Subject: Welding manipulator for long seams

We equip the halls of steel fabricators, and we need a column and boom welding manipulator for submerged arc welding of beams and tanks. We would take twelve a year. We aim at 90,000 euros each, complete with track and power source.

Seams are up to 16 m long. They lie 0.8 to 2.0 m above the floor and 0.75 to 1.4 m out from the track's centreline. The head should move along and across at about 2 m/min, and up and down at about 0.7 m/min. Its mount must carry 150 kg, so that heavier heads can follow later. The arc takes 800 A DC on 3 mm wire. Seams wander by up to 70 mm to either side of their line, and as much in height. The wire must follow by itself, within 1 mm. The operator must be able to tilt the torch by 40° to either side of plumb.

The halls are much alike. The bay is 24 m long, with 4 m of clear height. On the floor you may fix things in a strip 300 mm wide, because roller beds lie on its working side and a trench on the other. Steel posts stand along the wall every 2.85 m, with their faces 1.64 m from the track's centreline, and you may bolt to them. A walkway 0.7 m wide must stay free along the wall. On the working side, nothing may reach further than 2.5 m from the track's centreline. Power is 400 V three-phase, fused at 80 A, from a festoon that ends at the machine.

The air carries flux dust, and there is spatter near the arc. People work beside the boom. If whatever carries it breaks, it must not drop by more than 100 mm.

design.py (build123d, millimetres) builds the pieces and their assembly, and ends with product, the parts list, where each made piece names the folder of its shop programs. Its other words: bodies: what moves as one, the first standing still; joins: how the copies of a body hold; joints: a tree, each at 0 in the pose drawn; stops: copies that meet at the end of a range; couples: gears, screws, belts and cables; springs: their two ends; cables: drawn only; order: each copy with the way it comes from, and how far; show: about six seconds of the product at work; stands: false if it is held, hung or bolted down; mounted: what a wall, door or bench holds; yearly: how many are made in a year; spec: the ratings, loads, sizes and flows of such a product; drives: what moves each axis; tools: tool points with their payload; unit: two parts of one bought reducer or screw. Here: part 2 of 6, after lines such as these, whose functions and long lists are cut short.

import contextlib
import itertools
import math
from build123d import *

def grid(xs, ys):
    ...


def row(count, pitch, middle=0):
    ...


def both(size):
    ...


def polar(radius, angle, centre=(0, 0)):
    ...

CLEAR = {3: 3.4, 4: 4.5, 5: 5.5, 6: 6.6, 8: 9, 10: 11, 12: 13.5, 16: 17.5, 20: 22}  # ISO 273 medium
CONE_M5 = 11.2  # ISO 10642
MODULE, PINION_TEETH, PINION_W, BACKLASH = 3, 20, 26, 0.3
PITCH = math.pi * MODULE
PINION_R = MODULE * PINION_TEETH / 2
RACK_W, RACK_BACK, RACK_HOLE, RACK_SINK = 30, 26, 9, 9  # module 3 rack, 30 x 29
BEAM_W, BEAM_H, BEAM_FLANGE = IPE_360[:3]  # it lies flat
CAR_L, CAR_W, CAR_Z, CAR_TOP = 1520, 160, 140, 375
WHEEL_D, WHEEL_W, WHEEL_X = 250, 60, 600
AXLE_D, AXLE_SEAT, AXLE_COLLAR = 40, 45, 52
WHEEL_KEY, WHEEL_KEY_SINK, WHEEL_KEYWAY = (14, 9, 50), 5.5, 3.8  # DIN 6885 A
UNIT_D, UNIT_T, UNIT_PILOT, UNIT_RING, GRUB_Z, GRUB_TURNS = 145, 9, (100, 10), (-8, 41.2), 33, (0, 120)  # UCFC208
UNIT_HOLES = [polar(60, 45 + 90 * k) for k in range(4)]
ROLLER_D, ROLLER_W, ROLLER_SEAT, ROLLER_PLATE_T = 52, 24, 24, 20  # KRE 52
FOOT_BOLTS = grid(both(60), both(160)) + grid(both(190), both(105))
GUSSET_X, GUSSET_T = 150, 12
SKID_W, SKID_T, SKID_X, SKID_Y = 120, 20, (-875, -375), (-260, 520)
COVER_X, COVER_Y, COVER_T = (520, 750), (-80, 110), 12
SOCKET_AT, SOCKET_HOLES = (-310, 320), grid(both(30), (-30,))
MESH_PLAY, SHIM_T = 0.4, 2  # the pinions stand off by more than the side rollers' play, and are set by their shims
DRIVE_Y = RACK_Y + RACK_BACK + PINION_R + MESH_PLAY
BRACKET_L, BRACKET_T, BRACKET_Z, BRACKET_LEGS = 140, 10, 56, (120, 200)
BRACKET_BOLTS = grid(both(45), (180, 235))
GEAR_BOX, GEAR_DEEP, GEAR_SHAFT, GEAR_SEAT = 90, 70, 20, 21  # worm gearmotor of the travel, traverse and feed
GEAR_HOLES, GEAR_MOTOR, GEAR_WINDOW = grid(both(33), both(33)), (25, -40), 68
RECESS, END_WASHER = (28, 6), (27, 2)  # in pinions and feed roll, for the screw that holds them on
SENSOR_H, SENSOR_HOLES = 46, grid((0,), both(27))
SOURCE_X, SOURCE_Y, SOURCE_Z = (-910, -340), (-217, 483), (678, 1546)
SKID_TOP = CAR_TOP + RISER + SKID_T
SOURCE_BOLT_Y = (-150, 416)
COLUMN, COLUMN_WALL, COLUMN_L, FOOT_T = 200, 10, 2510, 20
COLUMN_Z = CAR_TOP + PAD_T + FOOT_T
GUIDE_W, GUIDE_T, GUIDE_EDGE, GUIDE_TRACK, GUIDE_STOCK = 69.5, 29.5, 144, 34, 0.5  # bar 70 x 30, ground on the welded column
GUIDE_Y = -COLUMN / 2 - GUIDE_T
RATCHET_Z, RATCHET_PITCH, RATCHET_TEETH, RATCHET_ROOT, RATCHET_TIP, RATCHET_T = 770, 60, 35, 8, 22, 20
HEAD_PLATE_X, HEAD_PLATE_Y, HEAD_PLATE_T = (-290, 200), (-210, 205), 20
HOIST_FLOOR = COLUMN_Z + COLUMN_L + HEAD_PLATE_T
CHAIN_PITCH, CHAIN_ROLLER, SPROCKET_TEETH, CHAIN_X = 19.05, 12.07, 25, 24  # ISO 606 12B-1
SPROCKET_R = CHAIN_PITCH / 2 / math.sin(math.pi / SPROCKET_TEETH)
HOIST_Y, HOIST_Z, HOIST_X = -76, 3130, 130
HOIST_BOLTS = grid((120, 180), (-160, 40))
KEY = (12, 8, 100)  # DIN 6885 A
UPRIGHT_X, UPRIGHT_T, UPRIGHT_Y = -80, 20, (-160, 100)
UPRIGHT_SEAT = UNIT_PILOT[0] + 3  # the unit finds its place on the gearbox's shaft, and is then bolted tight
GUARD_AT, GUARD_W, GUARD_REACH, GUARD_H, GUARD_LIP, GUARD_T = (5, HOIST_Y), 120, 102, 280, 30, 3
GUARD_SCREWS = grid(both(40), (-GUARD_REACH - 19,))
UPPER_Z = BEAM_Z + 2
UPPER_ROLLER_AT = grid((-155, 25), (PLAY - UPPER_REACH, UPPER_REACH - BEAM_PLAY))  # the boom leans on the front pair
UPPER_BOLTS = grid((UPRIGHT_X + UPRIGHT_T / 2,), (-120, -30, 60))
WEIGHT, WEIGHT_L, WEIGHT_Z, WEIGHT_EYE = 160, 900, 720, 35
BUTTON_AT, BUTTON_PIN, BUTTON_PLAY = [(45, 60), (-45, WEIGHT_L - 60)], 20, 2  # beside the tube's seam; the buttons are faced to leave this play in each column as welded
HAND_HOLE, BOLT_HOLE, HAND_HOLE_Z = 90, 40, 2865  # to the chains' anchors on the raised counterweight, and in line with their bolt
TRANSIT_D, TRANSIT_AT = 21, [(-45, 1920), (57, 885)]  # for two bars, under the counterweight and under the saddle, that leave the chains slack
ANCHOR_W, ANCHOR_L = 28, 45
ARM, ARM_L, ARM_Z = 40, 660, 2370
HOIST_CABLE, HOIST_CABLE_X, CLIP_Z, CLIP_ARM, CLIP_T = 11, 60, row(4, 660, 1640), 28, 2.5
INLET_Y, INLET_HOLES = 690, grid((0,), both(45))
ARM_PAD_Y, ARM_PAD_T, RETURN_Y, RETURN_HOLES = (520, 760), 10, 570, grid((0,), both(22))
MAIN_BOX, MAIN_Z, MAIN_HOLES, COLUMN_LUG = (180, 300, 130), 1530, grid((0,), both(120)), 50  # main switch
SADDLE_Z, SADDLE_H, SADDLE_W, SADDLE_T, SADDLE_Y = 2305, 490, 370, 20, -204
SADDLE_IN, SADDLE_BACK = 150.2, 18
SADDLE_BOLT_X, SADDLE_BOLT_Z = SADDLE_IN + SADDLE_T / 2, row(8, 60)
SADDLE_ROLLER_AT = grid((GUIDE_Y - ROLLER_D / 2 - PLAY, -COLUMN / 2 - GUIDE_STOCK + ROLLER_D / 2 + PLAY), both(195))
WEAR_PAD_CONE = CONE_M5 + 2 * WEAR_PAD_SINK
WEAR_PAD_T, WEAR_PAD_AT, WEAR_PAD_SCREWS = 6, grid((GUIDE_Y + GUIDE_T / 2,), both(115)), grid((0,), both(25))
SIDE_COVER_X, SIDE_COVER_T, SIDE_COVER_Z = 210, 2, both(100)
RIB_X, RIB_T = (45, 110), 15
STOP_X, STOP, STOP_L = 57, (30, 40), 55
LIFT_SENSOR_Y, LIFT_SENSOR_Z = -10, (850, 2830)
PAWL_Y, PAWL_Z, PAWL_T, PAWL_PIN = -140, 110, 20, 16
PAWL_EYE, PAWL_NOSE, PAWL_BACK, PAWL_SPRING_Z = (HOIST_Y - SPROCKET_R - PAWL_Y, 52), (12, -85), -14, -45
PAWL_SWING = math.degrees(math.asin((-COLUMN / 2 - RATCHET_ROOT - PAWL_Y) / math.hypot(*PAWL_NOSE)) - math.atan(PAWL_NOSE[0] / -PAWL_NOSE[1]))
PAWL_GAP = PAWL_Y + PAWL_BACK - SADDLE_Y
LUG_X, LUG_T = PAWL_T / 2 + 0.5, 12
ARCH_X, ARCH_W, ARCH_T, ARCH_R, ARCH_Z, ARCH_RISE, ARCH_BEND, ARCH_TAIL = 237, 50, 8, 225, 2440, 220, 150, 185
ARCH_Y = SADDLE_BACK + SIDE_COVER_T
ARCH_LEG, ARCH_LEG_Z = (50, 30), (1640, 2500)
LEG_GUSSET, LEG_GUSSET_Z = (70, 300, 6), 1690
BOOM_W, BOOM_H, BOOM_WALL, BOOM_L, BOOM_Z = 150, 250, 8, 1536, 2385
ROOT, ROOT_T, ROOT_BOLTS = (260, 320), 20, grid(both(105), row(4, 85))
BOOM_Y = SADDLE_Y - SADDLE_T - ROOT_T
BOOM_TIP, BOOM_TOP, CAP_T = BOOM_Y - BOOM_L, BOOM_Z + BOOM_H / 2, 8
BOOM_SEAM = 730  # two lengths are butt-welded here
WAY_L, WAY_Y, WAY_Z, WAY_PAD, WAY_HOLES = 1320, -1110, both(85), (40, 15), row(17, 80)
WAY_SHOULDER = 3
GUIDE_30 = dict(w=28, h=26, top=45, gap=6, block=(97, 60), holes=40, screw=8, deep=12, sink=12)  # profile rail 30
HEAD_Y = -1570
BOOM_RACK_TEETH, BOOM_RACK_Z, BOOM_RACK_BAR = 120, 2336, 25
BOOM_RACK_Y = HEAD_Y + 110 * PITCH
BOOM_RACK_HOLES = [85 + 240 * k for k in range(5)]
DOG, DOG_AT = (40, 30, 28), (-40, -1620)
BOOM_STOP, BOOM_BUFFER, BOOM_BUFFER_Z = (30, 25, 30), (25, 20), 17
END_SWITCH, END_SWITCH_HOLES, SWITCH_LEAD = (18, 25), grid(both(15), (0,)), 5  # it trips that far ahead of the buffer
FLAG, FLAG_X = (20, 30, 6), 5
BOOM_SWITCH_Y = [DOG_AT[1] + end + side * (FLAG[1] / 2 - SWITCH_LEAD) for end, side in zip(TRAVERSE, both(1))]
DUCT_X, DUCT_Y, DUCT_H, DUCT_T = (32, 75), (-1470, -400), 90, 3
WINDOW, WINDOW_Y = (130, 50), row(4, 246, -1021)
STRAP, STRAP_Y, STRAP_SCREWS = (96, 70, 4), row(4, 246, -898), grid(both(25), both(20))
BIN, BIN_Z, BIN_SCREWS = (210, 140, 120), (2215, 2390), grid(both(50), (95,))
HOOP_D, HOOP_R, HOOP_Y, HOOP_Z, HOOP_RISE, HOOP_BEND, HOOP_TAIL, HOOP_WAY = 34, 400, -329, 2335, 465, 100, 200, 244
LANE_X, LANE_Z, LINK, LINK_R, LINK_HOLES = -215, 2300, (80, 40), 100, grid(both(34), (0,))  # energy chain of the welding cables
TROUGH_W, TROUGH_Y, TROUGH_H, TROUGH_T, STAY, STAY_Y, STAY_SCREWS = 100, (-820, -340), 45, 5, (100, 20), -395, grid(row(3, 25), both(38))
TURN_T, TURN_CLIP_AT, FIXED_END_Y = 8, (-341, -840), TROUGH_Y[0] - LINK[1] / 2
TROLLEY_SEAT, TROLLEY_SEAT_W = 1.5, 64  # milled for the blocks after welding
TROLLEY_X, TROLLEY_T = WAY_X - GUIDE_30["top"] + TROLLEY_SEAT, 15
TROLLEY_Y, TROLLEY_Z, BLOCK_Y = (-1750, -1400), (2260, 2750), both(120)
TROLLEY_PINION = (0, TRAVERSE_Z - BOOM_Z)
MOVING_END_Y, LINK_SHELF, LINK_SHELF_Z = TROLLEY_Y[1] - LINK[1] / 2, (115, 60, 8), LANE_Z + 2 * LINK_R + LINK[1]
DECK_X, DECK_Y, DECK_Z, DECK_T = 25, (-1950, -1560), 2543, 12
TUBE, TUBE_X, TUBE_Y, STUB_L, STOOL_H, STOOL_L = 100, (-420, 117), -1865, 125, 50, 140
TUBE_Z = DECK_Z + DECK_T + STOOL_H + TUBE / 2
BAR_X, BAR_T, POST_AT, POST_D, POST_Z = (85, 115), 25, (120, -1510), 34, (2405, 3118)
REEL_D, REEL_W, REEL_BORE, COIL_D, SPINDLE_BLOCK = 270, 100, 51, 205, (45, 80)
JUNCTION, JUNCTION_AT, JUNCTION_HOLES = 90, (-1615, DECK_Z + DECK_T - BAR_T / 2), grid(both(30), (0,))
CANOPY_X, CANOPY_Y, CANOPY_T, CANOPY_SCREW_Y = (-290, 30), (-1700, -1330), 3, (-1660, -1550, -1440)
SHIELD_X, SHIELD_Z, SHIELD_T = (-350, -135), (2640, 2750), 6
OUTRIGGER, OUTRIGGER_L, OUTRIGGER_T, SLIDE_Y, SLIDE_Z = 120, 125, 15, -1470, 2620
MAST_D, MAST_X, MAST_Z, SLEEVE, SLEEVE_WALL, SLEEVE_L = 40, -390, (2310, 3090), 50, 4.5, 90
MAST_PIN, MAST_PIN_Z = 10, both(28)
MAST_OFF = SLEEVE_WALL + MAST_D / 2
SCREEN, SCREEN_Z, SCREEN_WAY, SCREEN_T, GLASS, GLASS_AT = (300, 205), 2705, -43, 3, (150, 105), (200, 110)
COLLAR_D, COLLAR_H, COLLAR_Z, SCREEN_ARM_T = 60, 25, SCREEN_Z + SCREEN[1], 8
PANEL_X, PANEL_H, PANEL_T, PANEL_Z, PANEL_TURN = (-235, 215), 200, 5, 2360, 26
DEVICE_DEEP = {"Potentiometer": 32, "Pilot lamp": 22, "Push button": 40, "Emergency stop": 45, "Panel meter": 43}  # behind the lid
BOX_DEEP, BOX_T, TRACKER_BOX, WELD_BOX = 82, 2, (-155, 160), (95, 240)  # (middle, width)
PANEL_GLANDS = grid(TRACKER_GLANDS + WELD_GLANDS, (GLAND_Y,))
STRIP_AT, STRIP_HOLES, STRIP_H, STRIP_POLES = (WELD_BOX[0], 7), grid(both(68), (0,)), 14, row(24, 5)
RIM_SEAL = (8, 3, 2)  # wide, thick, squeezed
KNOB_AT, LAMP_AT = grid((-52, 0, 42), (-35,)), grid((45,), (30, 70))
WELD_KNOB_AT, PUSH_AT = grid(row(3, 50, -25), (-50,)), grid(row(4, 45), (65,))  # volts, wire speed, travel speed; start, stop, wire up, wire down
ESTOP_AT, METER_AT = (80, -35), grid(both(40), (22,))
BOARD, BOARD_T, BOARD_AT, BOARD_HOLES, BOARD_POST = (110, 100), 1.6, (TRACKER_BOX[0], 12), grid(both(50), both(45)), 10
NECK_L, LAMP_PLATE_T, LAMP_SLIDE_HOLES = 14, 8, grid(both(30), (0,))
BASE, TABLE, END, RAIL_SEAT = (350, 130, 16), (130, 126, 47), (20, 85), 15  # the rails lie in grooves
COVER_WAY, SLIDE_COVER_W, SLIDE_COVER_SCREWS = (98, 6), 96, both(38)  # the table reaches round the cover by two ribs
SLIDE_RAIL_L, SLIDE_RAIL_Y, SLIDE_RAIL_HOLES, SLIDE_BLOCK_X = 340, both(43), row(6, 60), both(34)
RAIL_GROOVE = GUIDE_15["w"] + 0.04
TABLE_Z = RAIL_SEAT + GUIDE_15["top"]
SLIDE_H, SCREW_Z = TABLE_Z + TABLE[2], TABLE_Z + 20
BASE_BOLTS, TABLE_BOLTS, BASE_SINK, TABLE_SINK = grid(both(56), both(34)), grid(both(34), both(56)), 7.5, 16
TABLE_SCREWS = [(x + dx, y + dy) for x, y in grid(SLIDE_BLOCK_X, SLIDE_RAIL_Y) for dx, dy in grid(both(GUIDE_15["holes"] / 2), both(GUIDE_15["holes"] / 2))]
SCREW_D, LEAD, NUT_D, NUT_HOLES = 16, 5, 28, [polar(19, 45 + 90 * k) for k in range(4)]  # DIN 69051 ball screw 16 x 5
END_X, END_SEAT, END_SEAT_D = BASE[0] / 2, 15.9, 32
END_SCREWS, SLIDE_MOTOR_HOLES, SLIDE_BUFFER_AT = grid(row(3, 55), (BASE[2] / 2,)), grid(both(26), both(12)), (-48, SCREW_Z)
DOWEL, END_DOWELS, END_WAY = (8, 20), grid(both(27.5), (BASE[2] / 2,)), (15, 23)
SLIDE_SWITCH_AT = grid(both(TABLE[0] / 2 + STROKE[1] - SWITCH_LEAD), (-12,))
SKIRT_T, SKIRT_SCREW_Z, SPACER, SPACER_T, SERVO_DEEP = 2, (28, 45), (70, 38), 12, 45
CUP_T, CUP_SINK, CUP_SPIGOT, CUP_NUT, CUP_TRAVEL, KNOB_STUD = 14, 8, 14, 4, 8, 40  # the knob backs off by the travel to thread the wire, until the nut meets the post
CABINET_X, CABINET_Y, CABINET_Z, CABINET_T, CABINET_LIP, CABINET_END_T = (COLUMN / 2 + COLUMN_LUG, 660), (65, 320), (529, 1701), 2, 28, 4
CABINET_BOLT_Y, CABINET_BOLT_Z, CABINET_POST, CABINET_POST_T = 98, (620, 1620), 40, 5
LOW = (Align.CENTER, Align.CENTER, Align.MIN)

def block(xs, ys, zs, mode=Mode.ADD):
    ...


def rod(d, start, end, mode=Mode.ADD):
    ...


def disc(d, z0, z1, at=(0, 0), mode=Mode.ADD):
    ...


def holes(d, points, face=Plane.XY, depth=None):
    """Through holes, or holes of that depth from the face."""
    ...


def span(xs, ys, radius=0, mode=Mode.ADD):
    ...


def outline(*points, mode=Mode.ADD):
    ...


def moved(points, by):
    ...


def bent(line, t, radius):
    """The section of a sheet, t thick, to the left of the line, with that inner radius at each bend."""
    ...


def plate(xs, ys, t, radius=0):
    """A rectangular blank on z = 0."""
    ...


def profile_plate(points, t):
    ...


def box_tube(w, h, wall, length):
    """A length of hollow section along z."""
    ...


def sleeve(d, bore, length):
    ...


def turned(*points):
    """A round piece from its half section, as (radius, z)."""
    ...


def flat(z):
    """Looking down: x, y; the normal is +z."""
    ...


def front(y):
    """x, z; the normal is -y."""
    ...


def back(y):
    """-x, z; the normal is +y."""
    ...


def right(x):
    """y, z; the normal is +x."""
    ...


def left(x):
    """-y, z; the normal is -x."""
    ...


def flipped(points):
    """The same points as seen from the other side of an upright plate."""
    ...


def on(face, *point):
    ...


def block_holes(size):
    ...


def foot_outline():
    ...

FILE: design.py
def make_cabinet_post():
    """An angle, its corner on the axis."""
    with BuildPart() as post:
        with BuildSketch():
            span((0, CABINET_POST), (0, CABINET_POST_T))
            span((0, CABINET_POST_T), (0, CABINET_POST))
        extrude(amount=CABINET_Z[1] + CABINET_END_T - CAR_TOP - COVER_T)
        holes(CLEAR[8], grid((CABINET_POST / 2,), [z - CAR_TOP - COVER_T for z in CABINET_BOLT_Z]), right(0))
    return post.part


def make_wheel():
    r, w, bore = WHEEL_D / 2, WHEEL_W / 2, AXLE_SEAT / 2
    with BuildPart() as wheel:
        add(turned((bore + 1, -w), (r - 2, -w), (r, 2 - w), (r, w - 2), (r - 2, w), (bore + 1, w), (bore, w - 1), (bore, 1 - w)))
        block((0, bore + WHEEL_KEYWAY), both(WHEEL_KEY[0] / 2 + 0.02), both(w), mode=Mode.SUBTRACT)
    return wheel.part


def make_axle():
    """It slides into the wheel, which stands between its collar and a sleeve."""
    shoulder, end = CAR_W / 2 + UNIT_RING[0], CAR_W / 2 + UNIT_RING[1]
    journal, seat, collar, w = AXLE_D / 2 - 0.01, AXLE_SEAT / 2 - 0.02, AXLE_COLLAR / 2, WHEEL_W / 2
    with BuildPart() as axle:
        add(turned((0, -end), (journal - 1, -end), (journal, 1 - end), (journal, 1 - shoulder), (seat - 1, 1 - shoulder), (seat, 2 - shoulder), (seat, w),
                   (collar, w), (collar, shoulder), (journal, shoulder), (journal, end - 1), (journal - 1, end), (0, end)))
        with BuildSketch(right(AXLE_SEAT / 2 - WHEEL_KEY_SINK)):
            SlotOverall(WHEEL_KEY[2], WHEEL_KEY[0], rotation=90)
        extrude(amount=WHEEL_KEY[1], mode=Mode.SUBTRACT)
    return axle.part


def make_wheel_sleeve():
    return sleeve(AXLE_COLLAR, AXLE_SEAT + 0.2, CAR_W / 2 + UNIT_RING[0] - WHEEL_W / 2)


def make_drive_shim():
    """Origin at the floor, under the pinion."""
    heights = [z for x, z in BRACKET_BOLTS]
    with BuildPart() as shim:
        add(plate(both(BRACKET_L / 2), (CAR_Z, max(heights) + 20), SHIM_T, 3))
        holes(CLEAR[10], BRACKET_BOLTS)
    return shim.part


def make_drive_bracket():
    """An angle along x, its corner on the axis."""
    with BuildPart() as bracket:
        with BuildSketch(Plane.YZ):
            span((0, BRACKET_LEGS[0]), (0, BRACKET_T))
            span((0, BRACKET_T), (0, BRACKET_LEGS[1]))
        extrude(amount=BRACKET_L / 2, both=True)
        middle = (0, DRIVE_Y - CAR_W / 2 - SHIM_T)
        holes(GEAR_WINDOW, [middle])
        holes(8, moved(GEAR_HOLES, middle))
        holes(CLEAR[10], moved(BRACKET_BOLTS, (0, -BRACKET_Z)), front(0))
    return bracket.part


def keyed_bore():
    """For the gearmotors' shaft, with a DIN 6885 keyway 6 wide."""
    Circle(GEAR_SHAFT / 2, mode=Mode.SUBTRACT)
    span((0, GEAR_SHAFT / 2 + 2.8), both(3), mode=Mode.SUBTRACT)


def make_pinion():
    base, root, tip = PINION_R * math.cos(math.radians(20)), PINION_R - 1.25 * MODULE, PINION_R + MODULE

    def involute(r):
        angle = math.acos(min(1, base / r))
        return math.degrees(math.tan(angle) - angle)

    def flank(side):
        half = math.degrees((PITCH / 2 - BACKLASH) / 2 / PINION_R) + involute(PINION_R)
        return [polar(r, side * (half - involute(r))) for r in (base + (tip - base) * (k / 5) ** 1.5 for k in range(6))]

    foot = math.degrees(math.atan2(flank(1)[0][1], flank(1)[0][0])) + 1
    with BuildSketch() as tooth:
        with BuildLine():
            for side in both(1):
                Spline(flank(side))
                Line(polar(root - 0.3, side * foot), flank(side)[0])
            ThreePointArc(flank(1)[-1], (tip, 0), flank(-1)[-1])
            Line(polar(root - 0.3, foot), polar(root - 0.3, -foot))
        make_face()
    with BuildPart() as pinion:
        with BuildSketch():
            Circle(root)
            with PolarLocations(0, PINION_TEETH):
                add(tooth.sketch)
            keyed_bore()
        extrude(amount=PINION_W)
        holes(RECESS[0], [(0, 0)], flat(PINION_W), RECESS[1])
    return pinion.part


def make_end_washer():
    return sleeve(END_WASHER[0], CLEAR[6], END_WASHER[1])


def make_service_socket():
    """IEC 60309 angled socket, with its lid."""
    with BuildPart() as outlet:
        add(plate(both(40), both(40), 6, 8))
        rod(52, (0, 0, 14), (22, 50, 52))
        rod(60, (22, 50, 52), (48, 109, 97))
        disc(50, 6, 28)
        block(both(60), both(60), (-30, 0), mode=Mode.SUBTRACT)
        holes(CLEAR[5], SOCKET_HOLES, flat(6), 6)
    return outlet.part


def make_power_source():
    """Origin at the middle of its front, on the skids."""
    w, deep, (z0, z1) = (SOURCE_X[1] - SOURCE_X[0]) / 2, SOURCE_Y[1] - SOURCE_Y[0], (z - SKID_TOP for z in SOURCE_Z)
    legs = both((SKID_X[1] - SKID_X[0]) / 2)
    with BuildPart() as source:
        block(both(w), (4, deep), (z0 - 25, z1))
        fillet(source.edges().filter_by(Axis.Y).group_by(Axis.Z)[-1], 10)
        for x in legs:
            block((x - 30, x + 30), (4, deep), (0, 6))
            for y in (4, deep - 40):
                block((x - 30, x + 30), (y, y + 40), (6, z0))
        holes(CLEAR[12], grid(legs, [y - SOURCE_Y[0] for y in SOURCE_BOLT_Y]), flat(0), 6)
        for z in row(12, 30, z0 + 330):  # louvres of the fan
            block(both(w - 90), (deep - 6, deep), (z - 7, z + 7), mode=Mode.SUBTRACT)
        for x in (-150, 150):  # welding terminals
            rod(40, (x, deep, z1 - 130), (x, deep + 25, z1 - 130))
        for y, z in grid((40, deep / 2, deep - 40), (z0 + 30, z1 - 230)):  # screws of the side panels
            rod(12, (-w - 2, y, z), (w + 2, y, z))
    return source.part


def make_source_front():
    w, (z0, z1) = (SOURCE_X[1] - SOURCE_X[0]) / 2, (z - SKID_TOP for z in SOURCE_Z)
    with BuildPart() as panel:
        block(both(w), (0, 4), (z0, z1))
        with BuildSketch(right(-w + 170)):  # the air hood leans out over the panel
            outline((0, z1 - 265), (-22, z1 - 150), (-98, z1 - 12), (-94, z1 - 10), (-18, z1 - 147), (0, z1 - 147))
        extrude(amount=2 * w - 178)
        with BuildSketch(right(-w + 170), right(w - 11)):
            outline((0, z1 - 150), (-20, z1 - 150), (-96, z1 - 11), (0, z1 - 11))
        extrude(amount=3)
        for x, z in grid((25 - w, w - 25), (z0 + 65, z0 + 345)) + grid((150 - w,), (z0 + 65, z0 + 345)):
            rod(13, (x, 0, z), (x, -3, z))
        rod(26, (75 - w, 0, z1 - 90), (75 - w, -22, z1 - 90))  # mains switch
        rod(22, (45 - w, 0, z1 - 165), (45 - w, -8, z1 - 165))  # pilot lamp
    return panel.part


# ---- Column and hoist
def make_column():
    with BuildPart() as column:
        add(box_tube(COLUMN, COLUMN, COLUMN_WALL, COLUMN_L))
        holes(HAND_HOLE, [(0, HAND_HOLE_Z - COLUMN_Z)], back(COLUMN / 2), COLUMN_WALL + 1)
        holes(BOLT_HOLE, [(0, HAND_HOLE_Z - COLUMN_Z)], right(COLUMN / 2), COLUMN_WALL + 1)
        holes(TRANSIT_D, moved(TRANSIT_AT, (0, -COLUMN_Z)), front(0))
        holes(5, [point for z in LIFT_SENSOR_Z for point in moved(SENSOR_HOLES, (-LIFT_SENSOR_Y, z - COLUMN_Z))], left(-COLUMN / 2), COLUMN_WALL + 1)
        holes(6, grid((-HOIST_CABLE_X + CLIP_ARM,), [z - COLUMN_Z for z in CLIP_Z]), back(COLUMN / 2), COLUMN_WALL + 1)
    return column.part


def make_column_foot():
    with BuildPart() as foot:
        with BuildSketch():
            outline(*foot_outline())
            RectangleRounded(COLUMN - 2 * COLUMN_WALL + 1, COLUMN - 2 * COLUMN_WALL + 1, 5, mode=Mode.SUBTRACT)  # the counterweight goes in here
        extrude(amount=FOOT_T)
        holes(CLEAR[20], FOOT_BOLTS)
    return foot.part


def make_guide_bar():
    """The rollers run on its front and on the track behind its +x edge, the wear pads on that edge."""
    w, t = GUIDE_W / 2, GUIDE_T / 2
    with BuildPart() as bar:
        add(plate(both(w), both(t), COLUMN_L))
        block((w - GUIDE_TRACK, w), (t - GUIDE_STOCK, t), (0, COLUMN_L), mode=Mode.SUBTRACT)
    return bar.part


def make_safety_rack():
    """Ratchet teeth with level tops; x is away from the column."""
    teeth = [(x, k * RATCHET_PITCH + y) for k in range(1, RATCHET_TEETH + 1) for x, y in ((RATCHET_ROOT, -36), (RATCHET_TIP, -8), (RATCHET_TIP, 0), (RATCHET_ROOT, 0))]
    return profile_plate([(0, 0), (RATCHET_ROOT, 0), *teeth[:-1], (0, RATCHET_TEETH * RATCHET_PITCH)], RATCHET_T)


def make_column_head():
    with BuildPart() as head:
        with BuildSketch():
            span(HEAD_PLATE_X, HEAD_PLATE_Y, 20)
            with Locations(*grid((0,), (HOIST_Y - SPROCKET_R, HOIST_Y + SPROCKET_R))):
                RectangleRounded(2 * CHAIN_X + 44, 36, 10, mode=Mode.SUBTRACT)  # the chains pass here
        extrude(amount=HEAD_PLATE_T)
        holes(CLEAR[12], HOIST_BOLTS)
        holes(6, moved([(x, side * y) for x, y in GUARD_SCREWS for side in both(1)], GUARD_AT))
    return head.part


def make_head_gusset():
    return profile_plate([(0, 0), (170, 0), (170, -15), (15, -170), (0, -170)], GUSSET_T)


def make_hoist_upright():
    high = UPPER_Z - HOIST_FLOOR
    with BuildPart() as upright:
        add(plate(UPRIGHT_Y, (0, high), UPRIGHT_T))
        holes(UPRIGHT_SEAT, [(HOIST_Y, HOIST_Z - HOIST_FLOOR)])
        holes(12, moved(UNIT_HOLES, (HOIST_Y, HOIST_Z - HOIST_FLOOR)))
        holes(12, [(-y, UPRIGHT_T / 2) for x, y in UPPER_BOLTS], back(high), 28)
    return upright.part


def make_upper_plate():
    with BuildPart() as upper:
        add(plate((-190, 60), both(BEAM_W / 2 - BEAM_FLANGE - 4), ROLLER_PLATE_T, 20))
        holes(ROLLER_SEAT, UPPER_ROLLER_AT)
        holes(CLEAR[12], UPPER_BOLTS)
    return upper.part


def make_cabinet_lug():
    """Two carry the cabinet, and two the main switch."""
    with BuildPart() as lug:
        add(plate((-40, 17), both(20), COLUMN_LUG))
        holes(8, [(0, 0)], flat(COLUMN_LUG), 26)
    return lug.part


def make_tow_arm():
    return box_tube(ARM, ARM, 4, ARM_L)


def make_arm_pad():
    """Under the tow arm; origin on the column's axis."""
    with BuildPart() as pad:
        add(plate(both(ARM / 2 - 5), ARM_PAD_Y, ARM_PAD_T))
        holes(6, moved(INLET_HOLES, (0, INLET_Y)) + moved(RETURN_HOLES, (0, RETURN_Y)))
    return pad.part


def make_lift_stop():
    return plate(both(STOP[0] / 2), both(STOP[1] / 2), STOP_L)


def make_hoist_case():
    """Double worm gearbox; origin on the column's axis, on the head plate."""
    x, y, z = HOIST_X, HOIST_Y, HOIST_Z - HOIST_FLOOR
    with BuildPart() as case:
        block((x - 40, x + 65), (y - 112, y + 140), (0, 42))
        rod(230, (x - 52, y, z), (x + 52, y, z))
        block((x - 52, x + 52), (y - 115, y), (z - 40, z + 115))
        block((x - 46, x + 46), (y - 100, y + 100), (40, z))
        rod(116, (x, y - 140, 85), (x, y + 170, 85))  # the worm's barrel
        rod(98, (x, y - 162, 85), (x, y - 140, 85))
        rod(150, (x - 60, y, z), (x + 60, y, z))
        rod(64, (x + 60, y, z), (x + 68, y, z))
        for k in range(6):
            u, v = polar(58, 60 * k, (y, z))
            rod(15, (x + 60, u, v), (x + 66, u, v))
        block((x - 28, x + 28), (y - 117, y - 115), (z + 15, z + 90))  # rating plate
        disc(18, z + 100, z + 122, (x, y + 30))  # breather
        with BuildSketch(right(x - 48)):  # first stage
            span((y + 165, y + 310), (35, 205), 30)
        extrude(amount=96)
        rod(100, (x - 54, y + 238, 100), (x + 54, y + 238, 100))
        rod(AXLE_D + 0.1, (x - 61, y, z), (x + 50, y, z), mode=Mode.SUBTRACT)
        rod(176, (x - 20.1, y, z), (x + 20.1, y, z), mode=Mode.SUBTRACT)  # room of the worm wheel
        holes(12, HOIST_BOLTS, depth=26)
    return case.part


def make_hoist_motor():
    """Brake motor; z along its axis from the flange."""
    with BuildPart() as motor:
        disc(110, 0, 10)
        disc(96, 10, 150)
        with BuildSketch(flat(16)):
            with PolarLocations(50, 20):
                Rectangle(12, 3)
        extrude(amount=126)
        add(turned((0, 150), (57, 150), (57, 205), (48, 218), (0, 218)))  # cowl over brake and fan
        block((45, 88), both(36), (35, 110))  # terminal box
    return motor.part


def make_hoist_shaft():
    """Along x, at its place across the column."""
    with BuildPart() as shaft:
        rod(AXLE_D, (UPRIGHT_X - UNIT_RING[1], 0, 0), (HOIST_X + 48, 0, 0))
        chamfer(shaft.edges().filter_by(GeomType.CIRCLE), 1)
        rod(170, (HOIST_X - 20, 0, 0), (HOIST_X + 20, 0, 0))  # worm wheel
        with BuildSketch(flat(AXLE_D / 2 - 5)):
            SlotOverall(KEY[2], KEY[0])
        extrude(amount=KEY[1], mode=Mode.SUBTRACT)
    return shaft.part


def make_sprocket():
    """ISO 606 12B-1; the keyway lies toward +x, the set screw's hole toward +y."""
    seat, width, tip = 0.505 * CHAIN_ROLLER, 11.1, SPROCKET_R + 4.5
    with BuildSketch() as gap:
        with Locations((SPROCKET_R, 0)):
            Circle(seat)
        outline(*[(SPROCKET_R + x, y) for x, y in ((-2.5, -5.5), (6, -9), (6, 9), (-2.5, 5.5))])
    with BuildPart() as sprocket:
        with BuildSketch(flat(-width / 2)):
            Circle(tip)
            with PolarLocations(0, SPROCKET_TEETH):
                add(gap.sketch, mode=Mode.SUBTRACT)
        extrude(amount=width)
        disc(80, width / 2, 35 - width / 2)
        holes(AXLE_D + 0.04, [(0, 0)])
        block((0, AXLE_D / 2 + 3.3), both(KEY[0] / 2 + 0.02), both(40), mode=Mode.SUBTRACT)
        rod(8, (0, 0, 18), (0, 41, 18), mode=Mode.SUBTRACT)
    return sprocket.part


def make_chain_guard():
    """One half, which draws off toward -y; origin under the sprockets' axis."""
    wall = GUARD_T - GUARD_REACH
    line = [(-GUARD_REACH - GUARD_LIP, 0), (wall, 0), (wall, GUARD_H - 50), (wall + 50, GUARD_H), (-0.5, GUARD_H)]
    with BuildPart() as guard:
        extrude(Plane.YZ * bent(line, GUARD_T, GUARD_T), GUARD_W / 2, both=True)
        holes(CLEAR[6], GUARD_SCREWS, depth=5)
    return guard.part


def make_counterweight():
    with BuildPart() as weight:
        add(plate(both(WEIGHT / 2), both(WEIGHT / 2), WEIGHT_L))
        for face in (front(-WEIGHT / 2), back(WEIGHT / 2), left(-WEIGHT / 2), right(WEIGHT / 2)):
            holes(BUTTON_PIN, BUTTON_AT, face, 20)
    return weight.part


def make_weight_eye():
    with BuildPart() as eye:
        with BuildSketch():
            outline((-45, 0), (45, 0), (45, 10), (17, WEIGHT_EYE + 20), (-17, WEIGHT_EYE + 20), (-45, 10))
        extrude(amount=PAWL_T)
        holes(16.5, [(0, WEIGHT_EYE)])
    return eye.part


def make_guide_button():
    """The column's wall keeps it in its hole."""
    high, pin = (COLUMN - WEIGHT) / 2 - COLUMN_WALL - BUTTON_PLAY, BUTTON_PIN / 2 + 0.04
    return turned((0, -15), (pin - 1, -15), (pin, -14), (pin, 0), (25, 0), (25, high - 2), (23, high), (0, high))


def make_chain_anchor():
    """Eye about z; the chain leaves toward +y."""
    with BuildPart() as anchor:
        with BuildSketch():
            Circle(15)
            span(both(10), (0, ANCHOR_L))
        extrude(amount=ANCHOR_W)
        holes(16.3, [(0, 0)])
    return anchor.part


# ---- Saddle; z is measured from its middle
def make_saddle_plate():
    with BuildPart() as saddle:
        add(plate(both(SADDLE_W / 2), both(SADDLE_H / 2), SADDLE_T))
        holes(CLEAR[12], grid(both(SADDLE_BOLT_X), SADDLE_BOLT_Z))
        holes(16, moved(ROOT_BOLTS, (0, BOOM_Z - SADDLE_Z)))
        holes(8, [(0, PAWL_Z + PAWL_SPRING_Z)])
    return saddle.part


def make_saddle_side():
    with BuildPart() as side:
        add(plate((SADDLE_Y, SADDLE_BACK), both(SADDLE_H / 2), SADDLE_T))
        holes(ROLLER_SEAT, SADDLE_ROLLER_AT)
        holes(5, [point for at in WEAR_PAD_AT for point in moved(WEAR_PAD_SCREWS, at)])
        holes(12, grid(SADDLE_BOLT_Z, (SADDLE_T / 2,)), left(SADDLE_Y), 27)
        holes(10, grid(SIDE_COVER_Z, (SADDLE_T / 2,)), right(SADDLE_BACK), 28)
    return side.part


def make_wear_pad():
    with BuildPart() as pad:
        add(plate(both(GUIDE_T / 2), both(40), WEAR_PAD_T, 3))
        with Locations(*[(*point, WEAR_PAD_T) for point in WEAR_PAD_SCREWS]):
            CounterSinkHole(CLEAR[5] / 2, WEAR_PAD_CONE / 2, counter_sink_angle=90)
    return pad.part


def make_side_cover():
    x, nose = SIDE_COVER_X, SADDLE_Y - SADDLE_T
    line = [(SADDLE_W / 2 + 2.5, nose), (x, nose + 36), (x, ARCH_Y), (SADDLE_IN, ARCH_Y)]
    with BuildPart() as cover:
        extrude(bent(line, SIDE_COVER_T, 2), SADDLE_H / 2, both=True)
        holes(CLEAR[10], grid((SADDLE_BOLT_X,), SIDE_COVER_Z), front(ARCH_Y), 5)
    return cover.part


def make_stop_rib():
    return plate((0, RIB_X[1] - RIB_X[0]), (0, GUIDE_Y - SADDLE_Y - 5), RIB_T)


def make_pawl_lug():
    reach = PAWL_Y - SADDLE_Y
    with BuildPart() as lug:
        with BuildSketch():
            outline((-reach, -28), (0, -16), (0, 16), (-reach, 28))
            Circle(16)
        extrude(amount=LUG_T)
        holes(PAWL_PIN + 0.2, [(0, 0)])
    return lug.part


def make_pawl():
    """The chains' pull on the eye keeps the nose out of the rack; the spring throws it in when they slacken."""
    (nose, low), (u, v) = PAWL_NOSE, PAWL_EYE
    heel = low + (nose - PAWL_BACK) * math.tan(math.radians(PAWL_SWING))  # thrown in, the sole lies level, and the load draws it further in
    with BuildPart() as pawl:
        with BuildSketch():
            outline((PAWL_BACK, heel), (nose, low), (nose, low + 7), (9, low + 11), (9, -25), (13, 0), (u + 15, v), (u - 15, v), (PAWL_BACK, 0))
            Circle(16)
            with Locations(PAWL_EYE):
                Circle(17)
        extrude(amount=PAWL_T)
        holes(PAWL_PIN + 0.1, [(0, 0)])
        holes(16.5, [PAWL_EYE])
        holes(8, [(-PAWL_SPRING_Z, PAWL_T / 2)], left(PAWL_BACK), 25)
    return pawl.part


def make_pawl_stop():
    return plate(both(PAWL_T / 2), both(7.5), PAWL_GAP)


def make_pawl_spring():
    return sleeve(18, 14, PAWL_GAP)


def make_arch_bracket():
    with BuildPart() as bracket:
        add(plate((SADDLE_IN - 5, ARCH_X + ARCH_LEG[0] / 2 - 6), both(125), ARCH_T, 6))
        holes(CLEAR[10], grid((SADDLE_BOLT_X,), SIDE_COVER_Z))
    return bracket.part


def make_arch_leg():
    return box_tube(*ARCH_LEG, 3, ARCH_LEG_Z[1] - ARCH_LEG_Z[0])


def make_leg_gusset():
    w, h, t = LEG_GUSSET
    return profile_plate([(0, 0), (0, h), (-6, h), (-w, 6), (-w, 0)], t)


def crook(rise, radius, angle, tail):
    """A path up z that bends over toward +x."""
    with BuildLine(Plane.XZ) as path:
        Line((0, 0), (0, rise))
        CenterArc((radius, rise), radius, 180, -angle)
        PolarLine(polar(radius, 180 - angle, (radius, rise)), tail, 90 - angle)
    return path.wire()


def make_cable_arch():
    with BuildPart() as arch:
        with BuildSketch():
            Rectangle(ARCH_T, ARCH_W)
        sweep(path=crook(ARCH_RISE, ARCH_R, ARCH_BEND, ARCH_TAIL))
    return arch.part


# ---- Boom; z runs from the root to the tip, y is up
def boom_length(start, end):
    """The stretch between these distances from the root, with the holes of the rack and of the traverse's switches."""
    def here(points):
        return [(u, s - start) for u, s in points if start < s < end]

    with BuildPart() as boom:
        add(box_tube(BOOM_W, BOOM_H, BOOM_WALL, end - start))
        holes(8, here([(BOOM_Z - BOOM_RACK_Z - RACK_HOLE, BOOM_Y - BOOM_RACK_Y + s) for s in BOOM_RACK_HOLES]), left(-BOOM_W / 2), BOOM_WALL + 1)
        holes(4, here([(-FLAG_X, BOOM_Y - y + s) for y in BOOM_SWITCH_Y for s, _ in END_SWITCH_HOLES]), back(BOOM_H / 2), BOOM_WALL + 1)
    return boom.part


def make_boom():
    return boom_length(0, BOOM_SEAM)


def make_outer_boom():
    return boom_length(BOOM_SEAM, BOOM_L)


def make_boom_stop():
    with BuildPart() as stop:
        add(plate(both(BOOM_STOP[0] / 2), both(BOOM_STOP[1] / 2), BOOM_STOP[2]))
        holes(6, [(0, BOOM_BUFFER_Z)], front(0))
    return stop.part


def make_root_flange():
    with BuildPart() as flange:
        add(plate(both(ROOT[0] / 2), both(ROOT[1] / 2), ROOT_T, 8))
        holes(CLEAR[16], ROOT_BOLTS)
    return flange.part


def make_boom_cap():
    with BuildPart() as cap:
        add(plate(both(BOOM_W / 2), both(BOOM_H / 2), CAP_T, 1.5 * BOOM_WALL))
        holes(6, [point for z in BIN_Z for point in moved(BIN_SCREWS, (0, z - BOOM_Z))])
    return cap.part


def make_way_pad():
    """The rail's seat and the shoulder that it is set against are milled on the welded boom, both pads in one setting."""
    w, t = WAY_PAD[0] / 2, WAY_PAD[1]
    with BuildPart() as pad:
        add(plate(both(WAY_L / 2), both(w), t + WAY_SHOULDER))
        block(both(WAY_L / 2), (-GUIDE_30["w"] / 2, w), (t, t + WAY_SHOULDER), mode=Mode.SUBTRACT)
        holes(8, grid(WAY_HOLES, (0,)))
    return pad.part


def make_rack_bar():
    with BuildPart() as bar:
        add(plate((0, round(BOOM_RACK_TEETH * PITCH)), both(BOOM_RACK_BAR / 2), BOOM_RACK_BAR))
        holes(CLEAR[8], grid(BOOM_RACK_HOLES, (0,)))
    return bar.part


def make_cable_duct():
    """Along y from its middle, standing on z = 0; its web is on x = 0."""
    reach, middle = DUCT_X[0] - DUCT_X[1], sum(DUCT_Y) / 2
    with BuildPart() as duct:
        extrude(Plane.XZ * bent([(reach, 0), (0, 0), (0, DUCT_H), (reach, DUCT_H)], DUCT_T, 3), (DUCT_Y[1] - DUCT_Y[0]) / 2, both=True)
        with BuildSketch(right(0)):
            with Locations(*[(y - middle, DUCT_H / 2) for y in WINDOW_Y]):
                RectangleRounded(*WINDOW, 4)
        extrude(amount=-DUCT_T, mode=Mode.SUBTRACT)
        holes(CLEAR[5], [point for y in STRAP_Y for point in moved(STRAP_SCREWS, (y - middle, DUCT_H / 2))], right(0), DUCT_T + 1)
    return duct.part


def make_duct_strap():
    with BuildPart() as strap:
        add(plate(both(STRAP[0] / 2), both(STRAP[1] / 2), STRAP[2], 3))
        holes(CLEAR[5], STRAP_SCREWS)
    return strap.part


def make_trough():
    """Along y from its middle; its floor's underside is z = 0."""
    w = TROUGH_W / 2
    with BuildPart() as trough:
        extrude(Plane.XZ * bent([(-w, TROUGH_H), (-w, 0), (w, 0), (w, TROUGH_H)], TROUGH_T, TROUGH_T), (TROUGH_Y[1] - TROUGH_Y[0]) / 2, both=True)
        with Locations(*[(x, y + STAY_Y - sum(TROUGH_Y) / 2, TROUGH_T) for x, y in STAY_SCREWS]):
            CounterSinkHole(CLEAR[5] / 2, CONE_M5 / 2, TROUGH_T, 90)
    return trough.part


def make_trough_stay():
    """Origin under the trough's middle; the trough comes off it to let a driver reach the lower rail."""
    with BuildPart() as stay:
        add(plate((-TROUGH_W / 2, -BOOM_W / 2 - LANE_X), both(STAY[0] / 2), STAY[1]))
        holes(5, STAY_SCREWS)
    return stay.part


def make_turn_plate():
    """The welding cables turn round on it into the chain's fixed end; origin at the trough's mouth."""
    with BuildPart() as shelf:
        add(profile_plate([(TROUGH_W / 2, 0), (-205, 0), (-205, -85), (-135, -155), (-35, -155), (TROUGH_W / 2, -70)], TURN_T))
        holes(5, moved(LINK_HOLES, (0, FIXED_END_Y - TROUGH_Y[0])))
        holes(10, moved([TURN_CLIP_AT], (-LANE_X, -TROUGH_Y[0])))
    return shelf.part


def make_hoop():
    with BuildPart() as hoop:
        with BuildSketch():
            Circle(HOOP_D / 2)
            Circle(HOOP_D / 2 - 3, mode=Mode.SUBTRACT)
        sweep(path=crook(HOOP_RISE, HOOP_R, HOOP_BEND, HOOP_TAIL))
    return hoop.part

def make_bin():
    """Hangs by its back, y = 0."""
    w, deep, high = BIN[0] / 2, BIN[1], BIN[2]
    with BuildPart() as tray:
        for wall, mode in ((0, Mode.ADD), (3, Mode.SUBTRACT)):
            with BuildSketch(flat(wall)):
                span(both(w - 12 - wall), (14 - deep + wall, -wall), 8 - wall)
            with BuildSketch(flat(high)):
                span(both(w - 5 - wall), (5 - deep + wall, -wall), 8 - wall)
            loft(mode=mode)
            if not wall:
                with BuildSketch(flat(high - 10)):  # rim
                    span(both(w), (-deep, 0), 8)
                extrude(amount=10)
        holes(CLEAR[6], BIN_SCREWS, front(0), 5)
    return tray.part


# ---- Head carriage
def trolley_screws():
    return [point for at in grid(BLOCK_Y, WAY_Z) for point in moved(block_holes(GUIDE_30), at)]


def make_trolley_plate():
    """x toward the tip from the pinion, y up from the boom's middle."""
    top = TROLLEY_Z[1] - BOOM_Z
    with BuildPart() as trolley:
        add(plate([HEAD_Y - y for y in TROLLEY_Y], (TROLLEY_Z[0] - BOOM_Z, top), TROLLEY_T))
        for y in WAY_Z:
            block(both(top), row(2, TROLLEY_SEAT_W, y), (0, TROLLEY_SEAT), mode=Mode.SUBTRACT)
        holes(CLEAR[8], trolley_screws())
        holes(GEAR_WINDOW, [TROLLEY_PINION])
        holes(8, moved(GEAR_HOLES, TROLLEY_PINION))
        holes(6, [(y - HEAD_Y, TROLLEY_T / 2) for y in CANOPY_SCREW_Y], back(top), 18)
    return trolley.part


def make_trolley_deck():
    return plate((0, DECK_X - TROLLEY_X), (0, DECK_Y[1] - DECK_Y[0]), DECK_T)


def make_stop_dog():
    return plate(both(DOG[0] / 2), both(DOG[1] / 2), DOG[2])


def make_switch_flag():
    return plate(both(FLAG[0] / 2), both(FLAG[1] / 2), FLAG[2])


def make_link_shelf():
    """The chain's moving end hangs under it; origin over that end."""
    reach, (w, deep, t) = TROLLEY_X - TROLLEY_T - LANE_X, LINK_SHELF
    with BuildPart() as shelf:
        add(plate((reach - w, reach), (LINK[1] / 2 - deep, LINK[1] / 2), t))
        holes(5, LINK_HOLES)
    return shelf.part


def make_wide_stool():
    return box_tube(TUBE, STOOL_H, 4, STOOL_L)


def make_narrow_stool():
    return plate(both(TUBE / 2), both(STOOL_H / 2), BAR_X[1] - BAR_X[0])


def make_tube_stub():
    """One carries the mast; the other bridges the cable duct and carries the reel post."""
    return box_tube(TUBE, TUBE, 6, STUB_L)


def make_cross_tube():
    return box_tube(TUBE, STOOL_H, 5, DECK_X - TUBE_X[0])


def make_post_bar():
    """Origin on the reel post's axis."""
    x, y = POST_AT
    with BuildPart() as bar:
        with BuildSketch():
            span([edge - x for edge in BAR_X], (DECK_Y[0] - y, 0))
            Circle(x - BAR_X[0])
        extrude(amount=BAR_T)
        holes(POST_D + 0.4, [(0, 0)])
        holes(5, moved(JUNCTION_HOLES, (JUNCTION_AT[0] - y, BAR_T / 2)), right(BAR_X[1] - x), 16)
    return bar.part


def make_reel_post():
    return sleeve(POST_D, POST_D - 6, POST_Z[1] - POST_Z[0])


def make_spindle_block():
    size, length = SPINDLE_BLOCK
    with BuildPart() as head:
        add(plate(both(size / 2), both(size / 2), length))
        holes(16, [(0, 0)], flat(length), 36)
    return head.part


def make_hub_spindle():
    return turned((0, -26), (8, -26), (8, 0), (20, 0), (20, 20), (10, 20), (10, 110), (18, 110), (18, 122), (0, 122))


def make_reel_hub():
    """Brake hub for wire baskets with a 51 mm bore."""
    r = REEL_BORE / 2 - 0.3
    return turned((10.05, 20), (100, 20), (100, 25), (r, 25), (r, 25 + REEL_W), (25, 25 + REEL_W), (25, 37 + REEL_W), (19, 37 + REEL_W), (19, 110), (10.05, 110))


def make_hub_nut():
    with BuildPart() as nut:
        disc(70, 0, 12)
        with PolarLocations(36, 6):
            Cylinder(6, 30, mode=Mode.SUBTRACT)
        Hole(25)
    return nut.part


def make_wire_basket():
    with BuildPart() as basket:
        for z in (2.5, REEL_W - 2.5):
            with BuildSketch(flat(z - 2.5)):
                for outer, inner in ((REEL_D, REEL_D - 12), (REEL_BORE + 14, REEL_BORE)):
                    Circle(outer / 2)
                    Circle(inner / 2, mode=Mode.SUBTRACT)
                with PolarLocations((REEL_D + REEL_BORE) / 4, 7):
                    Rectangle((REEL_D - REEL_BORE) / 2 - 6, 5)
            extrude(amount=5)
        with PolarLocations(82, 7):
            Box(5, 5, REEL_W, align=LOW)
    return basket.part


def make_wire_coil():
    return turned((84.6, 5), (COIL_D / 2, 5), (COIL_D / 2, REEL_W - 5), (84.6, REEL_W - 5))


def make_canopy():
    """Its front edge is bent down; origin over the trolley plate."""
    y0, y1 = (y - HEAD_Y for y in CANOPY_Y)
    middle = TROLLEY_X - TROLLEY_T / 2
    with BuildPart() as canopy:
        extrude(right(CANOPY_X[0] - middle) * bent([(y0 - 110, -25), (y0 - 62, 0), (y1, 0)], CANOPY_T, 3), CANOPY_X[1] - CANOPY_X[0])
        holes(CLEAR[6], [(0, y - HEAD_Y) for y in CANOPY_SCREW_Y])
    return canopy.part


def make_spatter_shield():
    w, h = SHIELD_X[1] - SHIELD_X[0], SHIELD_Z[1] - SHIELD_Z[0] - 5
    return profile_plate([(0, 0), (0, h), (-w, h), (-w, h - 30), (70 - w, 0)], SHIELD_T)


def make_outrigger():
    return box_tube(OUTRIGGER, OUTRIGGER, 6, OUTRIGGER_L)


def make_outrigger_face():
    with BuildPart() as face:
        add(plate(both(OUTRIGGER / 2 + 10), both(OUTRIGGER / 2 + 10), OUTRIGGER_T, 8))
        holes(6, BASE_BOLTS)
        holes(20, [(0, 0)])
    return face.part


def make_mast_sleeve():
    """About the mast, which lies against the wall on -y; two pins go through both."""
    with BuildPart() as socket_tube:
        with Locations((0, SLEEVE / 2 - MAST_OFF, -SLEEVE_L / 2)):
            add(box_tube(SLEEVE, SLEEVE, SLEEVE_WALL, SLEEVE_L))
        holes(MAST_PIN + 0.1, grid((0,), MAST_PIN_Z), right(0))
    return socket_tube.part


def make_mast():
    with BuildPart() as mast:
        add(sleeve(MAST_D, MAST_D - 6, MAST_Z[1] - MAST_Z[0]))
        for z, turn in ((TUBE_Z, 0), (PANEL_Z, PANEL_TURN)):
            holes(MAST_PIN + 0.1, grid((0,), MAST_PIN_Z), Plane(Pos(0, 0, z - MAST_Z[0]) * Rot(0, 0, turn) * right(0).location))
    return mast.part


def make_star_knob():
    """DIN 6336, M8; the screw's tip is the origin."""
    with BuildPart() as knob:
        disc(40, KNOB_STUD + 13, KNOB_STUD + 25)
        with PolarLocations(23, 7):
            Cylinder(6, 120, mode=Mode.SUBTRACT)
        disc(16, KNOB_STUD, KNOB_STUD + 13)
        disc(8, 0, KNOB_STUD)
    return knob.part


def make_screen_collar():
    with BuildPart() as collar:
        add(sleeve(COLLAR_D, MAST_D + 0.1, COLLAR_H))
        rod(6, (0, 0, COLLAR_H / 2), (-COLLAR_D, 0, COLLAR_H / 2), mode=Mode.SUBTRACT)
    return collar.part


def make_screen_arm():
    return plate((0, SCREEN[0]), both(SCREEN_ARM_T / 2), COLLAR_H)


def make_eye_screen():
    with BuildPart() as screen:
        with BuildSketch():
            span((0, SCREEN[0]), (0, SCREEN[1]), 6)
            with Locations(GLASS_AT):
                SlotOverall(GLASS[0] - 12, GLASS[1] - 12, mode=Mode.SUBTRACT)
        extrude(amount=SCREEN_T)
    return screen.part


def make_filter_glass():
    with BuildPart() as glass:
        with BuildSketch():
            SlotOverall(*GLASS)
        extrude(amount=3)
    return glass.part


def make_lamp_plate():
    with BuildPart() as cap:
        add(plate(both(TUBE / 2), both(TUBE / 2), LAMP_PLATE_T, 9))
        holes(6, LAMP_SLIDE_HOLES)
    return cap.part


def make_lamp_slide():
    """Hand slide, locked, with the work lamp under its saddle; x runs toward the handwheel."""
    with BuildPart() as slide:
        block((-45, 200), both(32), (0, 12))
        for x in (48, 188):
            block((x, x + 12), both(32), (12, 48))
        for y in both(20):
            rod(12, (60, y, 30), (188, y, 30))
        rod(12, (60, 0, 30), (232, 0, 30))
        block((115, 180), both(38), (13, 56))
        rod(64, (222, 0, 30), (234, 0, 30))
        rod(14, (234, 22, 30), (275, 22, 30))
        rod(22, (148, -38, 34), (148, -66, 34))
        with Locations(on(front(-66), 148, 34)):
            add(turned((0, 0), (24, 0), (42, 30), (42, 72), (38, 72), (38, 66), (0, 66)))
        holes(CLEAR[6], LAMP_SLIDE_HOLES, depth=12)
    return slide.part


def box_posts(box):
    return grid(both(box[1] / 2 - 14), both(PANEL_H / 2 - 14))


def make_control_panel():
    with BuildPart() as panel:
        add(plate(PANEL_X, both(PANEL_H / 2), PANEL_T, 3))
        holes(5, [point for box in (TRACKER_BOX, WELD_BOX) for point in moved(box_posts(box), (box[0], 0))])
        holes(3, moved(BOARD_HOLES, BOARD_AT) + moved(STRIP_HOLES, STRIP_AT))
        holes(20, PANEL_GLANDS)
    return panel.part


def tray(w, h, rim, top, t):
    """Folded from one sheet; the walls reach into the corners, whose seams are welded."""
    w, h, corner = w / 2, h / 2, 2 * t + 1
    with BuildPart() as pan:
        extrude(Plane.XZ * bent([(w, rim), (w, top), (-w, top), (-w, rim)], t, t), h - corner, both=True)
        extrude(Plane.YZ * bent([(h, rim), (h, top), (-h, top), (-h, rim)], t, t), w - corner, both=True)
        for side in both(1):
            block((side * (w - t), side * w), both(h), (rim, top - corner))
            block(both(w - t - 0.5), (side * (h - t), side * h), (rim, top - corner))
    return pan.part


def control_box(box):
    """Its rim presses into the seal on the panel, z = 0."""
    with BuildPart() as lid:
        add(tray(box[1], PANEL_H, RIM_SEAL[2], BOX_DEEP, BOX_T))
        holes(CLEAR[5], box_posts(box))
    return lid.part


def make_tracker_box():
    with BuildPart() as box:
        add(control_box(TRACKER_BOX))
        holes(22.3, KNOB_AT)
        holes(10.2, LAMP_AT)
    return box.part


def make_weld_box():
    with BuildPart() as box:
        add(control_box(WELD_BOX))
        holes(22.3, [*WELD_KNOB_AT, *PUSH_AT, ESTOP_AT])  # IEC 60947-5-1, 22 mm
        with BuildSketch(flat(BOX_DEEP)):
            with Locations(*METER_AT):
                Rectangle(45.4, 22.4)  # IEC 61554, 48 x 24
        extrude(amount=-BOX_T, mode=Mode.SUBTRACT)
    return box.part


def make_panel_device(neck, *head):
    """A control with a threaded neck; head: its half section above the panel."""
    return turned((0, -NECK_L), (neck / 2, -NECK_L), (neck / 2, 0), *head)


def make_device_nut(neck, across, deep):
    """The fixing ring, with the contacts or the track behind it."""
    with BuildPart() as nut:
        disc(neck + 7, 0, NECK_L)
        block(both(across / 2), both(across / 2), (NECK_L, deep))
        holes(neck, [(0, 0)], depth=NECK_L - BOX_T + 1)
    return nut.part


def make_panel_meter():
    with BuildPart() as meter:
        block(both(24), both(12), (0, 4))
        block(both(22.5), both(11), (-BOX_T - DEVICE_DEEP["Panel meter"], 0))
    return meter.part


def make_meter_clip():
    with BuildPart() as clip:
        block(both(25.5), both(14), (0, 20))
        block(both(22.5), both(11), (0, 20), mode=Mode.SUBTRACT)
    return clip.part


def make_terminal_strip():
    """The lid's wires end in its plug half, which pulls off upward."""
    with BuildPart() as strip:
        block(both(73), both(10), (0, 3))
        block(both(62), both(10), (3, STRIP_H))
        holes(3, grid(STRIP_POLES, both(5)), flat(STRIP_H), 5)
        holes(CLEAR[3], STRIP_HOLES)
    return strip.part


def make_tracker_board():
    with BuildPart() as board:
        add(plate(both(BOARD[0] / 2), both(BOARD[1] / 2), BOARD_T))
        holes(3.2, BOARD_HOLES)
    return board.part


# ---- Servo slide
def make_slide_base():
    with BuildPart() as base:
        add(plate(both(BASE[0] / 2), both(BASE[1] / 2), BASE[2]))
        for y in SLIDE_RAIL_Y:
            block(both(END_X), row(2, RAIL_GROOVE, y), (RAIL_SEAT, BASE[2]), mode=Mode.SUBTRACT)
        holes(4, grid(SLIDE_RAIL_HOLES, SLIDE_RAIL_Y) + [point for at in SLIDE_SWITCH_AT for point in moved(END_SWITCH_HOLES, at)])
        with Locations(*[(*point, BASE[2]) for point in BASE_BOLTS]):
            CounterBoreHole(CLEAR[6] / 2, 11 / 2, BASE_SINK)
        for face in (left(-END_X), right(END_X)):
            holes(6, END_SCREWS, face, 20)
            holes(DOWEL[0], END_DOWELS, face, DOWEL[1] / 2 + 2)
    return base.part


def make_slide_table():
    middle, nose = SCREW_Z - TABLE_Z, right(TABLE[0] / 2)
    with BuildPart() as table:
        add(plate(both(TABLE[0] / 2), both(TABLE[1] / 2), TABLE[2]))
        with Locations(*[(*point, TABLE[2]) for point in TABLE_SCREWS]):
            CounterBoreHole(CLEAR[4] / 2, 7.5 / 2, TABLE_SINK)
        block(both(TABLE[0]), both(COVER_WAY[0] / 2), (TABLE[2] - COVER_WAY[1], TABLE[2]), mode=Mode.SUBTRACT)
        holes(6, TABLE_BOLTS, flat(TABLE[2]), 22)
        holes(20, [(0, middle)], nose)
        holes(NUT_D + 0.1, [(0, middle)], nose, 42)
        holes(5, moved(NUT_HOLES, (0, middle)), nose, 16)
    return table.part


def make_slide_end():
    """x across the slide, y up from the base's underside; the bearing goes in from z = 20."""
    with BuildPart() as end:
        add(plate(both(BASE[1] / 2), (0, END[1]), END[0]))
        holes(22, [(0, SCREW_Z)])
        holes(END_SEAT_D, [(0, SCREW_Z)], flat(END[0]), END_SEAT)
        holes(CLEAR[6], END_SCREWS)
        holes(5, moved(SLIDE_MOTOR_HOLES, (0, SCREW_Z)))
        holes(DOWEL[0], END_DOWELS)
        holes(4, [SLIDE_BUFFER_AT])
        holes(9, [END_WAY])  # for the leads of the end switches
        holes(4, grid(SLIDE_COVER_SCREWS, (END[0] / 2,)), back(END[1]), 14)
        holes(4, grid(SKIRT_SCREW_Z, (END[0] / 2,)), right(BASE[1] / 2), 14)
        holes(4, flipped(grid(SKIRT_SCREW_Z, (END[0] / 2,))), left(-BASE[1] / 2), 14)
    return end.part


def make_motor_spacer():
    with BuildPart() as spacer:
        add(plate(both(SPACER[0] / 2), both(SPACER[1] / 2), SPACER_T))
        holes(28, [(0, 0)])
        holes(CLEAR[5], SLIDE_MOTOR_HOLES)
    return spacer.part


def make_bearing_cap():
    with BuildPart() as cap:
        add(plate(both(SPACER[0] / 2), both(SPACER[1] / 2), SKIRT_T, 3))
        holes(CLEAR[5], SLIDE_MOTOR_HOLES)
    return cap.part


def skirt_screws():
    return grid(both(END_X + END[0] / 2), SKIRT_SCREW_Z)


def make_slide_skirt():
    with BuildPart() as skirt:
        add(plate(both(END_X + END[0]), (0, END[1] + SKIRT_T), SKIRT_T, 3))
        holes(CLEAR[4], skirt_screws())
    return skirt.part


def cover_screws():
    return grid(both(END_X + END[0] / 2), SLIDE_COVER_SCREWS)


def make_slide_cover():
    """Keeps flux off the ball screw and both rails."""
    with BuildPart() as cover:
        add(plate(both(END_X + END[0]), both(SLIDE_COVER_W / 2), SKIRT_T, 3))
        holes(CLEAR[4], cover_screws())
    return cover.part
